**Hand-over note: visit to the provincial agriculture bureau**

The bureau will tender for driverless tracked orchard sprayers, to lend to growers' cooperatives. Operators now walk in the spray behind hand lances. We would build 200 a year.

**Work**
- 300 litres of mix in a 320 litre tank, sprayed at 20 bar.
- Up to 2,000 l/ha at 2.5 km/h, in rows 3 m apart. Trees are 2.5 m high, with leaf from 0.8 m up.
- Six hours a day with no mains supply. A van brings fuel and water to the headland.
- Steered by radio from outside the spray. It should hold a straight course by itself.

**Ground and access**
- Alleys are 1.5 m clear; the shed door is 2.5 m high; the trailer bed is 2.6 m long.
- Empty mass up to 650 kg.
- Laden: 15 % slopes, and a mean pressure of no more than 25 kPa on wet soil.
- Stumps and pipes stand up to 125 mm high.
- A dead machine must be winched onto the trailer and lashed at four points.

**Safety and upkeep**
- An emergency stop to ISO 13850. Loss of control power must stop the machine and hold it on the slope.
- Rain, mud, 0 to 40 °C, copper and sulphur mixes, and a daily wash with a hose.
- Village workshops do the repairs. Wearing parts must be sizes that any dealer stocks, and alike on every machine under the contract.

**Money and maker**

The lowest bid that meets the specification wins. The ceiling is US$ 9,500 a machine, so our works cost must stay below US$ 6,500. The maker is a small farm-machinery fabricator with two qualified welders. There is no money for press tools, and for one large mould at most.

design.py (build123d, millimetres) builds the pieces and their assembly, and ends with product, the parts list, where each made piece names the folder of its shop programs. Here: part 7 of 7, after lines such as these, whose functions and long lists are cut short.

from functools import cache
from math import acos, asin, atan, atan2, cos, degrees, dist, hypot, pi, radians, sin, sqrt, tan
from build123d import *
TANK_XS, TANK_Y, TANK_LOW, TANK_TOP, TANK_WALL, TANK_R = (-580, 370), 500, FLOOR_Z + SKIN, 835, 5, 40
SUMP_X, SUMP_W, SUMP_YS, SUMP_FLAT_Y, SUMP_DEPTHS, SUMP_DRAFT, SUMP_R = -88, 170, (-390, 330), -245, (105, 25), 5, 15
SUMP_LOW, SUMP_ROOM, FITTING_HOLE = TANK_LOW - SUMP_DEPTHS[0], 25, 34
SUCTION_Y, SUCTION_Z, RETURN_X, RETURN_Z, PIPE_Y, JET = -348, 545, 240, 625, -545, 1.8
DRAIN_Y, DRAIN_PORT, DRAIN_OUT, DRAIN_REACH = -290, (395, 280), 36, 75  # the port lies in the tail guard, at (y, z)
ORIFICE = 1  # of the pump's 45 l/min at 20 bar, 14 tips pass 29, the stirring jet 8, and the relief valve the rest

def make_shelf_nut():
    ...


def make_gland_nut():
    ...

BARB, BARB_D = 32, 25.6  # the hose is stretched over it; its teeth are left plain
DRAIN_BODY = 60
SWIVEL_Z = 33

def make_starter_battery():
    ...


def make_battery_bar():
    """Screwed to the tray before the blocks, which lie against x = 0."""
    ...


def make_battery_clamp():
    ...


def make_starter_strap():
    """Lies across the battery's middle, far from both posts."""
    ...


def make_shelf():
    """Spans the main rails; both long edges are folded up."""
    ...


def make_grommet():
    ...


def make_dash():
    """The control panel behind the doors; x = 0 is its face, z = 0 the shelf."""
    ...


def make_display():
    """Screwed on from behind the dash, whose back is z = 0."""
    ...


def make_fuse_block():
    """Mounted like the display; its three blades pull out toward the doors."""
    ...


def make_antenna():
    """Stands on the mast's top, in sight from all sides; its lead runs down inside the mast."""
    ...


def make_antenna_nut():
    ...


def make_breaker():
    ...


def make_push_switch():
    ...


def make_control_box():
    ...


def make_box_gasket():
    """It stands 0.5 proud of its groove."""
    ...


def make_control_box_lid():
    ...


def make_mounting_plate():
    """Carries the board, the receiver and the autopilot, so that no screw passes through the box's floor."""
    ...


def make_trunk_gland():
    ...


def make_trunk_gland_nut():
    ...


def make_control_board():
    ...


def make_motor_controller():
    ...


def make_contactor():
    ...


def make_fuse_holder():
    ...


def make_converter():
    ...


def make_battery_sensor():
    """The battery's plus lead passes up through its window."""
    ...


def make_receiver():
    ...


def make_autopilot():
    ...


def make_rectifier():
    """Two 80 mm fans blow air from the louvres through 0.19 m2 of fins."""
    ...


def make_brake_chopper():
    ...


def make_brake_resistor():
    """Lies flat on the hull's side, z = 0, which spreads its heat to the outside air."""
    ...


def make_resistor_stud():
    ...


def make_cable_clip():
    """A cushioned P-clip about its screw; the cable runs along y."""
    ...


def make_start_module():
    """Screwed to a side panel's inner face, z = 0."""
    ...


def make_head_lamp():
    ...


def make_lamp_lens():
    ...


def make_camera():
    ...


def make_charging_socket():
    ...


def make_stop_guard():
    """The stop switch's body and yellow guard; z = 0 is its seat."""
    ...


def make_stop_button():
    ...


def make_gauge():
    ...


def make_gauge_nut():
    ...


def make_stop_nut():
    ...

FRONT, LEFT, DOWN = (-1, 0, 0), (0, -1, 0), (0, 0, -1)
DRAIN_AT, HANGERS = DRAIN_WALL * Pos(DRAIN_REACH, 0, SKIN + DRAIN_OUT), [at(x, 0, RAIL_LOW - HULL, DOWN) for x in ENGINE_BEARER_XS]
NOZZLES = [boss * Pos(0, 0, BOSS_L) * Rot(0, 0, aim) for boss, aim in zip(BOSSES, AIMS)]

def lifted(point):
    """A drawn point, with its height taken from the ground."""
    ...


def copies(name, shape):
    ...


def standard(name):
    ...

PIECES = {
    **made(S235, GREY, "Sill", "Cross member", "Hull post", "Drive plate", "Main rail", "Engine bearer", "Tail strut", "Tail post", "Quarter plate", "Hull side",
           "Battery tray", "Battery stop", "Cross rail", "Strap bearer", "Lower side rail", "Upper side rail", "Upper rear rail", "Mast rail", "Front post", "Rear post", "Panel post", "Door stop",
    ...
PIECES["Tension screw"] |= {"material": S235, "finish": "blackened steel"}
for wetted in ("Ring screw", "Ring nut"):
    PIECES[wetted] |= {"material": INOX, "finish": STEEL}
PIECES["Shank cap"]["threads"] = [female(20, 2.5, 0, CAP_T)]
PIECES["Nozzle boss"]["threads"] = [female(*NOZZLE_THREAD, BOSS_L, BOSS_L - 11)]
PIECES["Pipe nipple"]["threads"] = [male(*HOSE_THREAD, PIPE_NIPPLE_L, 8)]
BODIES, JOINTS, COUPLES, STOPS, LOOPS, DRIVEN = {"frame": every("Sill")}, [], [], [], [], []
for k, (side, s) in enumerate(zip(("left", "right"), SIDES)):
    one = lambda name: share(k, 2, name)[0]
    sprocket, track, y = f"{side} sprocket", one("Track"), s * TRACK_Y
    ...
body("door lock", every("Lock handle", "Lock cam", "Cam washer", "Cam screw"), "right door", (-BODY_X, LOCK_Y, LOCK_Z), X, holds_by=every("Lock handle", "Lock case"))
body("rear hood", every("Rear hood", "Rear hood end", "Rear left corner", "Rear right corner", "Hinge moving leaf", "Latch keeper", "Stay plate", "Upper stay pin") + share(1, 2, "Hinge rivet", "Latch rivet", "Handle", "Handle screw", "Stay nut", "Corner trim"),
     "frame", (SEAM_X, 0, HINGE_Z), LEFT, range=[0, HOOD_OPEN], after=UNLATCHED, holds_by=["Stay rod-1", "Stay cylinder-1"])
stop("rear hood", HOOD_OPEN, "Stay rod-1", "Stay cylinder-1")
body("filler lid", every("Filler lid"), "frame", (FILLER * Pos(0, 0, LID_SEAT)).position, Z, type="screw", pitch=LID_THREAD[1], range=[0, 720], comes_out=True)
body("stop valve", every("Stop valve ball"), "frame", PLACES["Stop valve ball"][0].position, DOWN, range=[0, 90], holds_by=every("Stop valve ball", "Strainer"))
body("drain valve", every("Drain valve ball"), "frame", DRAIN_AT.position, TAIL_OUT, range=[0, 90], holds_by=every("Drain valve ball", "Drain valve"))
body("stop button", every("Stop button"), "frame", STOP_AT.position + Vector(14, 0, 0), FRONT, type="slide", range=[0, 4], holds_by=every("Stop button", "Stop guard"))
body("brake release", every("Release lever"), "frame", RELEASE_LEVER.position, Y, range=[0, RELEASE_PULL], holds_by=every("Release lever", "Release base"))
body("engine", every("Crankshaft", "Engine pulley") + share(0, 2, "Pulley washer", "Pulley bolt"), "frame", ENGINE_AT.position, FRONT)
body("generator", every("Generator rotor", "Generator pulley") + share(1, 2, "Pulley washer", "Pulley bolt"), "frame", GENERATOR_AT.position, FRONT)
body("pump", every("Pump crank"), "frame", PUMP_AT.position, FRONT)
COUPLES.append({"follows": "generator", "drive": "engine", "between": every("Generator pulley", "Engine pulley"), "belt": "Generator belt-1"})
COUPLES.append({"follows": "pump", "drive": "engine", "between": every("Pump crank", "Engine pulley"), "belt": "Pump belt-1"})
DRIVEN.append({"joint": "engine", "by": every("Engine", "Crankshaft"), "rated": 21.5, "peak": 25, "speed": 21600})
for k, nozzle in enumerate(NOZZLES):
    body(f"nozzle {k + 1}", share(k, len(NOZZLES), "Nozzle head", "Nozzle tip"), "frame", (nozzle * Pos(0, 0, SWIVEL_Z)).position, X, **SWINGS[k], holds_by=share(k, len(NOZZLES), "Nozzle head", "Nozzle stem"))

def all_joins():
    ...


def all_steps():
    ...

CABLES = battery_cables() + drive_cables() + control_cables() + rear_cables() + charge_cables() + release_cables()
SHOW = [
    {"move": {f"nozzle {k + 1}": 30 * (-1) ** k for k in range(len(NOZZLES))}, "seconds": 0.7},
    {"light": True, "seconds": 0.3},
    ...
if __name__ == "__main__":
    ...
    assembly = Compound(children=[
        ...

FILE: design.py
        *copies("Battery clamp", make_battery_clamp()),  # Battery clamp
        *copies("Battery bar", make_battery_bar()),  # Battery bar
        *standard("Bar screw"),  # Bar screw
        *standard("Battery rod"),  # Battery rod
        *standard("Battery nut"),  # Battery nut
        *copies("Starter battery", make_starter_battery()),  # Starter battery
        *copies("Starter strap", make_starter_strap()),  # Starter strap
        *standard("Starter screw"),  # Starter screw
        *copies("Shelf", make_shelf()),  # Shelf
        *copies("Shelf nut", make_shelf_nut()),  # Shelf nut
        *standard("Shelf screw"),  # Shelf screw
        *copies("Grommet", make_grommet()),  # Grommet
        *copies("Dash", make_dash()),  # Dash
        *copies("Display", make_display()),  # Display
        *copies("Breaker", make_breaker()),  # Breaker
        *copies("Fuse block", make_fuse_block()),  # Fuse block
        *copies("Push switch", make_push_switch()),  # Push switch
        *standard("Switch nut"),  # Switch nut
        *standard("Dash screw"),  # Dash screw
        *copies("Control box", make_control_box()),  # Control box
        *standard("Box screw"),  # Box screw
        *copies("Mounting plate", make_mounting_plate()),  # Mounting plate
        *standard("Plate screw"),  # Plate screw
        *standard("Box nut"),  # Box nut
        *copies("Box gasket", make_box_gasket()),  # Box gasket
        *copies("Control box lid", make_control_box_lid()),  # Control box lid
        *standard("Box lid screw"),  # Box lid screw
        *standard("Gland"),  # Gland
        *copies("Gland nut", make_gland_nut()),  # Gland nut
        *copies("Trunk gland", make_trunk_gland()),  # Trunk gland
        *copies("Trunk gland nut", make_trunk_gland_nut()),  # Trunk gland nut
        *standard("Standoff"),  # Standoff
        *copies("Control board", make_control_board()),  # Control board
        *standard("Board screw"),  # Board screw
        *copies("Receiver", make_receiver()),  # Receiver
        *copies("Antenna", make_antenna()),  # Antenna
        *copies("Antenna nut", make_antenna_nut()),  # Antenna nut
        *copies("Autopilot", make_autopilot()),  # Autopilot
        *standard("Radio screw"),  # Radio screw
        *copies("Motor controller", make_motor_controller()),  # Motor controller
        *copies("Contactor", make_contactor()),  # Contactor
        *copies("Fuse holder", make_fuse_holder()),  # Fuse holder
        *copies("Converter", make_converter()),  # Converter
        *copies("Battery sensor", make_battery_sensor()),  # Battery sensor
        *standard("Unit screw"),  # Unit screw
        *copies("Start module", make_start_module()),  # Start module
        *copies("Rectifier", make_rectifier()),  # Rectifier
        *copies("Brake chopper", make_brake_chopper()),  # Brake chopper
        *standard("Nose unit screw"),  # Nose unit screw
        *copies("Brake resistor", make_brake_resistor()),  # Brake resistor
        *copies("Resistor stud", make_resistor_stud()),  # Resistor stud
        *standard("Resistor nut"),  # Resistor nut
        *copies("Cable clip", make_cable_clip()),  # Cable clip
        *standard("Clip screw"),  # Clip screw
        *standard("Module screw"),  # Module screw
        *copies("Head lamp", make_head_lamp()),  # Head lamp
        *copies("Lamp lens", make_lamp_lens()),  # Lamp lens
        *copies("Camera", make_camera()),  # Camera
        *copies("Charging socket", make_charging_socket()),  # Charging socket
        *standard("Fitting nut"),  # Fitting nut
        *copies("Stop guard", make_stop_guard()),  # Stop guard
        *copies("Stop button", make_stop_button()),  # Stop button
        *copies("Stop nut", make_stop_nut()),  # Stop nut
        *copies("Pressure gauge", make_gauge()),  # Pressure gauge
        *copies("Level gauge", make_gauge()),  # Level gauge
        *copies("Gauge nut", make_gauge_nut()),  # Gauge nut
    ])

    # ---------------------------------------------------------------- ratings

    SUCTION_MOUTH = lifted((SUMP_X, SUCTION_Y, SUMP_LOW + TANK_WALL + 14))
    DRAIN_MOUTH, SPOUT = lifted((SUMP_X, DRAIN_Y, SUMP_LOW + TANK_WALL)), lifted((DRAIN_AT * Pos(DRAIN_BODY / 2 + BARB - 2, 0, 0)).position)
    SPRAY_BAR = 20


    def tip_of(nozzle):
        return lifted((nozzle * Pos(50, 0, SWIVEL_Z)).position)


    product = {
        "name": "Tracked orchard sprayer",
        "yearly": 200,
        "pieces": PIECES,
        "bodies": BODIES,
        "joins": all_joins(),
        "joints": JOINTS,
        "stops": STOPS,
        "loops": LOOPS,
        "couples": COUPLES,
        "drives": DRIVEN,
        "rolls": {"along": FRONT, "wheels": []},
        "tools": [{"on": "Tank-1", "at": lifted((sum(TANK_XS) / 2, 0, (TANK_LOW + TANK_TOP) / 2)), "payload_kg": 300}],
        "cables": CABLES,
        "order": all_steps(),
        "show": SHOW,
        "carries": [{"on": ["Tank-1"], "newtons": 3000}],
        "spec": {
            "grams": 503500,
            "volts": 48,
            "watts": 2700,
            "loads": [{"joint": "left sprocket", "newton_metres": DRIVEN[0]["peak"]}, {"in": "Arch half-1", "bar": SPRAY_BAR}],
            "flows": [{"of": "water", "bar": SPRAY_BAR, "in": SUCTION_MOUTH, "out": tip_of(NOZZLES[k]), "open": {"stop valve": 0}, "shut": {"stop valve": 90}, "bore": ORIFICE} for k in (0, -1)]
            + [{"of": "water", "bar": 0.05, "in": DRAIN_MOUTH, "out": SPOUT, "open": {"drain valve": 90}, "shut": {"drain valve": 0}, "bore": 18}],
        },
    }
